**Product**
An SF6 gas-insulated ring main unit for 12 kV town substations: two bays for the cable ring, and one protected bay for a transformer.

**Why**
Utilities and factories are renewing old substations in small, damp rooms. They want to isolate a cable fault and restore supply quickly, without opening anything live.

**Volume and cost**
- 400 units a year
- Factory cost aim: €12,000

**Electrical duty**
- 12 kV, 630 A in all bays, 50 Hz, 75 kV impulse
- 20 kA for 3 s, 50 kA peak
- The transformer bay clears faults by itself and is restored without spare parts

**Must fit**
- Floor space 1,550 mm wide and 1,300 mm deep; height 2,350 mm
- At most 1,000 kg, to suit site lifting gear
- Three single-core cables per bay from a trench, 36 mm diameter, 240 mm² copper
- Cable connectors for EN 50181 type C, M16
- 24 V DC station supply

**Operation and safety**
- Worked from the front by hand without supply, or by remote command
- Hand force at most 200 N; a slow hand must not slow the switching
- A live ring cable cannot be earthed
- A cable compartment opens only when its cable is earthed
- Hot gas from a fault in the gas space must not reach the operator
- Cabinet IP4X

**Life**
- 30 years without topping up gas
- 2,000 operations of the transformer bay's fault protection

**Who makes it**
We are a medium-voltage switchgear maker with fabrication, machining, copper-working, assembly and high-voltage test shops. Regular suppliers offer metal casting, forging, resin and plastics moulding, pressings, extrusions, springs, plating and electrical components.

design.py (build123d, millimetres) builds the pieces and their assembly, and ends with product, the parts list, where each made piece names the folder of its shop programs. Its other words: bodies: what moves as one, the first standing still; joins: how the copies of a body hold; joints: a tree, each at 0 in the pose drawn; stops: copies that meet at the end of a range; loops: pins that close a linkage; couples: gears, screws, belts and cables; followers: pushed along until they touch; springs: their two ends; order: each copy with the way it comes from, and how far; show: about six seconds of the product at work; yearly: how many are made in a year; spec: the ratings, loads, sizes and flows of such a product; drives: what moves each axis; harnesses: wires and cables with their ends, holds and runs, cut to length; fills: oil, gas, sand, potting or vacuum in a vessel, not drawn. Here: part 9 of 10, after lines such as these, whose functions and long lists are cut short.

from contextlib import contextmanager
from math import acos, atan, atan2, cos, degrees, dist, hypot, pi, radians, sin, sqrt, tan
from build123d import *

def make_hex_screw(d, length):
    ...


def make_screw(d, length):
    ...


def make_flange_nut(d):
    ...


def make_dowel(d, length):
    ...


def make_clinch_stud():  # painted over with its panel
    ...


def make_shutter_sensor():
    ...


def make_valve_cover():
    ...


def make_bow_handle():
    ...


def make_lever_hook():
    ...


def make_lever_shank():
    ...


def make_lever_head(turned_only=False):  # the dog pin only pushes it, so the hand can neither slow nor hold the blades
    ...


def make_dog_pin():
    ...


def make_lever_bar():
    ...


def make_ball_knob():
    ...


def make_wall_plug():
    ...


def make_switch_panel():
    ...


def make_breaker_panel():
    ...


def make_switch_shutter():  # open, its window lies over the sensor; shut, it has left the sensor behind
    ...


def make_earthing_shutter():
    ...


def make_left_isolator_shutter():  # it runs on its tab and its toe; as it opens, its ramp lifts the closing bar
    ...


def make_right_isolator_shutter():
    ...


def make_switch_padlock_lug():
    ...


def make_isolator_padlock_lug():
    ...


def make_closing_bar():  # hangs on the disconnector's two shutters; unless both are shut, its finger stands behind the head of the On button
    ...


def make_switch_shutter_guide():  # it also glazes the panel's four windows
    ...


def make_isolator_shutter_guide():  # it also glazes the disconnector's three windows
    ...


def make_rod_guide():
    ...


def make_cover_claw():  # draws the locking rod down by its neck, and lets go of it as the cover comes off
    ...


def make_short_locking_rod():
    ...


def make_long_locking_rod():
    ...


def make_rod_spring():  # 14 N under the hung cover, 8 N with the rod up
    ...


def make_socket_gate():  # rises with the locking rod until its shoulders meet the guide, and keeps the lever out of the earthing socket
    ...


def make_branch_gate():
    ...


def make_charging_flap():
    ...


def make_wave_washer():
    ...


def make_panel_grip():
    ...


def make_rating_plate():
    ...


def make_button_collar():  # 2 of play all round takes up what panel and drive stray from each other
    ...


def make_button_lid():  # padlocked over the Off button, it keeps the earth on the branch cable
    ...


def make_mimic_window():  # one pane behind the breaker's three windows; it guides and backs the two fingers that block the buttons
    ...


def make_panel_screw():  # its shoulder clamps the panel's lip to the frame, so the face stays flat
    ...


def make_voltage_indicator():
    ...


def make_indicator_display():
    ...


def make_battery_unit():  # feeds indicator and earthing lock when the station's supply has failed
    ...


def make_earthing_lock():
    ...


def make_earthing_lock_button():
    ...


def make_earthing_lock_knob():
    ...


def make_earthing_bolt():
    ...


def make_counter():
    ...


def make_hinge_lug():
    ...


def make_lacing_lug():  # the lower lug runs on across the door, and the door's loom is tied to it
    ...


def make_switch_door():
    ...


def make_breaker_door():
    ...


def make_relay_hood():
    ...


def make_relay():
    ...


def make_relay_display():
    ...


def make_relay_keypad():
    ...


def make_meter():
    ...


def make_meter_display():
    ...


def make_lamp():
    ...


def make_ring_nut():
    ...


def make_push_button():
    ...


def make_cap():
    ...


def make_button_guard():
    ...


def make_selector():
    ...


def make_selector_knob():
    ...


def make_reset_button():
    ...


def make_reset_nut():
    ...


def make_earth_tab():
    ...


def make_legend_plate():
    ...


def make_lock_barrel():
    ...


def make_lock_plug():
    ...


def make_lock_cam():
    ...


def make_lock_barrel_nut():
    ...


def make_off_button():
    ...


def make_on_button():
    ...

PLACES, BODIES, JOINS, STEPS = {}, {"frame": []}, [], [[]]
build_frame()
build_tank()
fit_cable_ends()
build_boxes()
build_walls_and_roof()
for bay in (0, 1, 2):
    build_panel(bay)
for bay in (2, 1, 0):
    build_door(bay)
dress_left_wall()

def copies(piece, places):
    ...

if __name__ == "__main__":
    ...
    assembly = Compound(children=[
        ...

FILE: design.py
        *copies(make_cover_claw(), PLACES["Cover claw"]),  # Cover claw
        *copies(make_switch_panel(), PLACES["Switch panel"]),  # Switch panel
        *copies(make_clinch_stud(), PLACES["Clinch stud"]),  # Clinch stud
        *copies(make_switch_padlock_lug(), PLACES["Switch padlock lug"]),  # Switch padlock lug
        *copies(make_rod_guide(), PLACES["Rod guide"]),  # Rod guide
        *copies(make_earth_tab(), PLACES["Earth tab"]),  # Earth tab
        *copies(make_switch_shutter(), PLACES["Switch shutter"]),  # Switch shutter
        *copies(make_earthing_shutter(), PLACES["Earthing shutter"]),  # Earthing shutter
        *copies(make_switch_shutter_guide(), PLACES["Switch shutter guide"]),  # Switch shutter guide
        *copies(make_flange_nut(5), PLACES["Flange nut M5"]),  # Flange nut M5
        *copies(make_socket_gate(), PLACES["Socket gate"]),  # Socket gate
        *copies(make_rod_spring(), PLACES["Rod spring"]),  # Rod spring
        *copies(make_short_locking_rod(), PLACES["Short locking rod"]),  # Short locking rod
        *copies(make_shutter_sensor(), PLACES["Shutter sensor"]),  # Shutter sensor
        *copies(make_voltage_indicator(), PLACES["Voltage indicator"]),  # Voltage indicator
        *copies(make_indicator_display(), PLACES["Indicator display"]),  # Indicator display
        *copies(make_battery_unit(), PLACES["Battery unit"]),  # Battery unit
        *copies(make_earthing_lock(), PLACES["Earthing lock"]),  # Earthing lock
        *copies(make_earthing_lock_knob(), PLACES["Earthing lock knob"]),  # Earthing lock knob
        *copies(make_earthing_lock_button(), PLACES["Earthing lock button"]),  # Earthing lock button
        *copies(make_earthing_bolt(), PLACES["Earthing bolt"]),  # Earthing bolt
        *copies(make_panel_screw(), PLACES["Panel screw"]),  # Panel screw
        *copies(make_breaker_panel(), PLACES["Breaker panel"]),  # Breaker panel
        *copies(make_isolator_padlock_lug(), PLACES["Isolator padlock lug"]),  # Isolator padlock lug
        *copies(make_left_isolator_shutter(), PLACES["Left isolator shutter"]),  # Left isolator shutter
        *copies(make_right_isolator_shutter(), PLACES["Right isolator shutter"]),  # Right isolator shutter
        *copies(make_closing_bar(), PLACES["Closing bar"]),  # Closing bar
        *copies(make_isolator_shutter_guide(), PLACES["Isolator shutter guide"]),  # Isolator shutter guide
        *copies(make_branch_gate(), PLACES["Branch gate"]),  # Branch gate
        *copies(make_mimic_window(), PLACES["Mimic window"]),  # Mimic window
        *copies(make_long_locking_rod(), PLACES["Long locking rod"]),  # Long locking rod
        *copies(make_button_collar(), PLACES["Button collar"]),  # Button collar
        *copies(make_button_lid(), PLACES["Button lid"]),  # Button lid
        *copies(make_counter(), PLACES["Counter"]),  # Counter
        *copies(make_rating_plate(), PLACES["Rating plate"]),  # Rating plate
        *copies(make_panel_grip(), PLACES["Panel grip"]),  # Panel grip
        *copies(make_charging_flap(), PLACES["Charging flap"]),  # Charging flap
        *copies(make_wave_washer(), PLACES["Wave washer"]),  # Wave washer
        *copies(make_off_button(), PLACES["Off button"]),  # Off button
        *copies(make_on_button(), PLACES["On button"]),  # On button
        *copies(make_breaker_door(), PLACES["Breaker door"]),  # Breaker door
        *copies(make_lacing_lug(), PLACES["Lacing lug"]),  # Lacing lug
        *copies(make_dowel(6, 14), PLACES["Dowel 6x14"]),  # Dowel 6x14
        *copies(make_hinge_lug(), PLACES["Hinge lug"]),  # Hinge lug
        *copies(make_legend_plate(), PLACES["Legend plate"]),  # Legend plate
        *copies(make_meter(), PLACES["Meter"]),  # Meter
        *copies(make_meter_display(), PLACES["Meter display"]),  # Meter display
        *copies(make_lamp(), PLACES["Green lamp"]),  # Green lamp
        *copies(make_lamp(), PLACES["Red lamp"]),  # Red lamp
        *copies(make_lamp(), PLACES["White lamp"]),  # White lamp
        *copies(make_lamp(), PLACES["Amber lamp"]),  # Amber lamp
        *copies(make_button_guard(), PLACES["Button guard"]),  # Button guard
        *copies(make_push_button(), PLACES["Push button"]),  # Push button
        *copies(make_cap(), PLACES["Red cap"]),  # Red cap
        *copies(make_cap(), PLACES["Green cap"]),  # Green cap
        *copies(make_selector(), PLACES["Selector"]),  # Selector
        *copies(make_selector_knob(), PLACES["Selector knob"]),  # Selector knob
        *copies(make_ring_nut(), PLACES["Ring nut"]),  # Ring nut
        *copies(make_reset_button(), PLACES["Reset button"]),  # Reset button
        *copies(make_reset_nut(), PLACES["Reset nut"]),  # Reset nut
        *copies(make_lock_barrel(), PLACES["Lock barrel"]),  # Lock barrel
        *copies(make_lock_plug(), PLACES["Lock plug"]),  # Lock plug
        *copies(make_lock_barrel_nut(), PLACES["Lock barrel nut"]),  # Lock barrel nut
        *copies(make_lock_cam(), PLACES["Lock cam"]),  # Lock cam

        *copies(make_relay_hood(), PLACES["Relay hood"]),  # Relay hood
        *copies(make_relay(), PLACES["Relay"]),  # Relay
        *copies(make_relay_display(), PLACES["Relay display"]),  # Relay display
        *copies(make_relay_keypad(), PLACES["Relay keypad"]),  # Relay keypad
        *copies(make_switch_door(), PLACES["Switch door"]),  # Switch door
        *copies(make_valve_cover(), PLACES["Valve cover"]),  # Valve cover
        *copies(make_bow_handle(), PLACES["Bow handle"]),  # Bow handle
        *copies(make_screw(4, 8), PLACES["Screw M4x8"]),  # Screw M4x8
        *copies(make_lever_hook(), PLACES["Lever hook"]),  # Lever hook
        *copies(make_wall_plug(), PLACES["Wall plug"]),  # Wall plug
        *copies(make_hex_screw(10, 40), PLACES["Hex screw M10x40"]),  # Hex screw M10x40
        *copies(make_lever_shank(), PLACES["Lever shank"]),  # Lever shank
        *copies(make_lever_head(), PLACES["Lever head"]),  # Lever head
        *copies(make_dog_pin(), PLACES["Dog pin"]),  # Dog pin
        *copies(make_lever_bar(), PLACES["Lever bar"]),  # Lever bar
        *copies(make_ball_knob(), PLACES["Ball knob"]),  # Ball knob
    ])
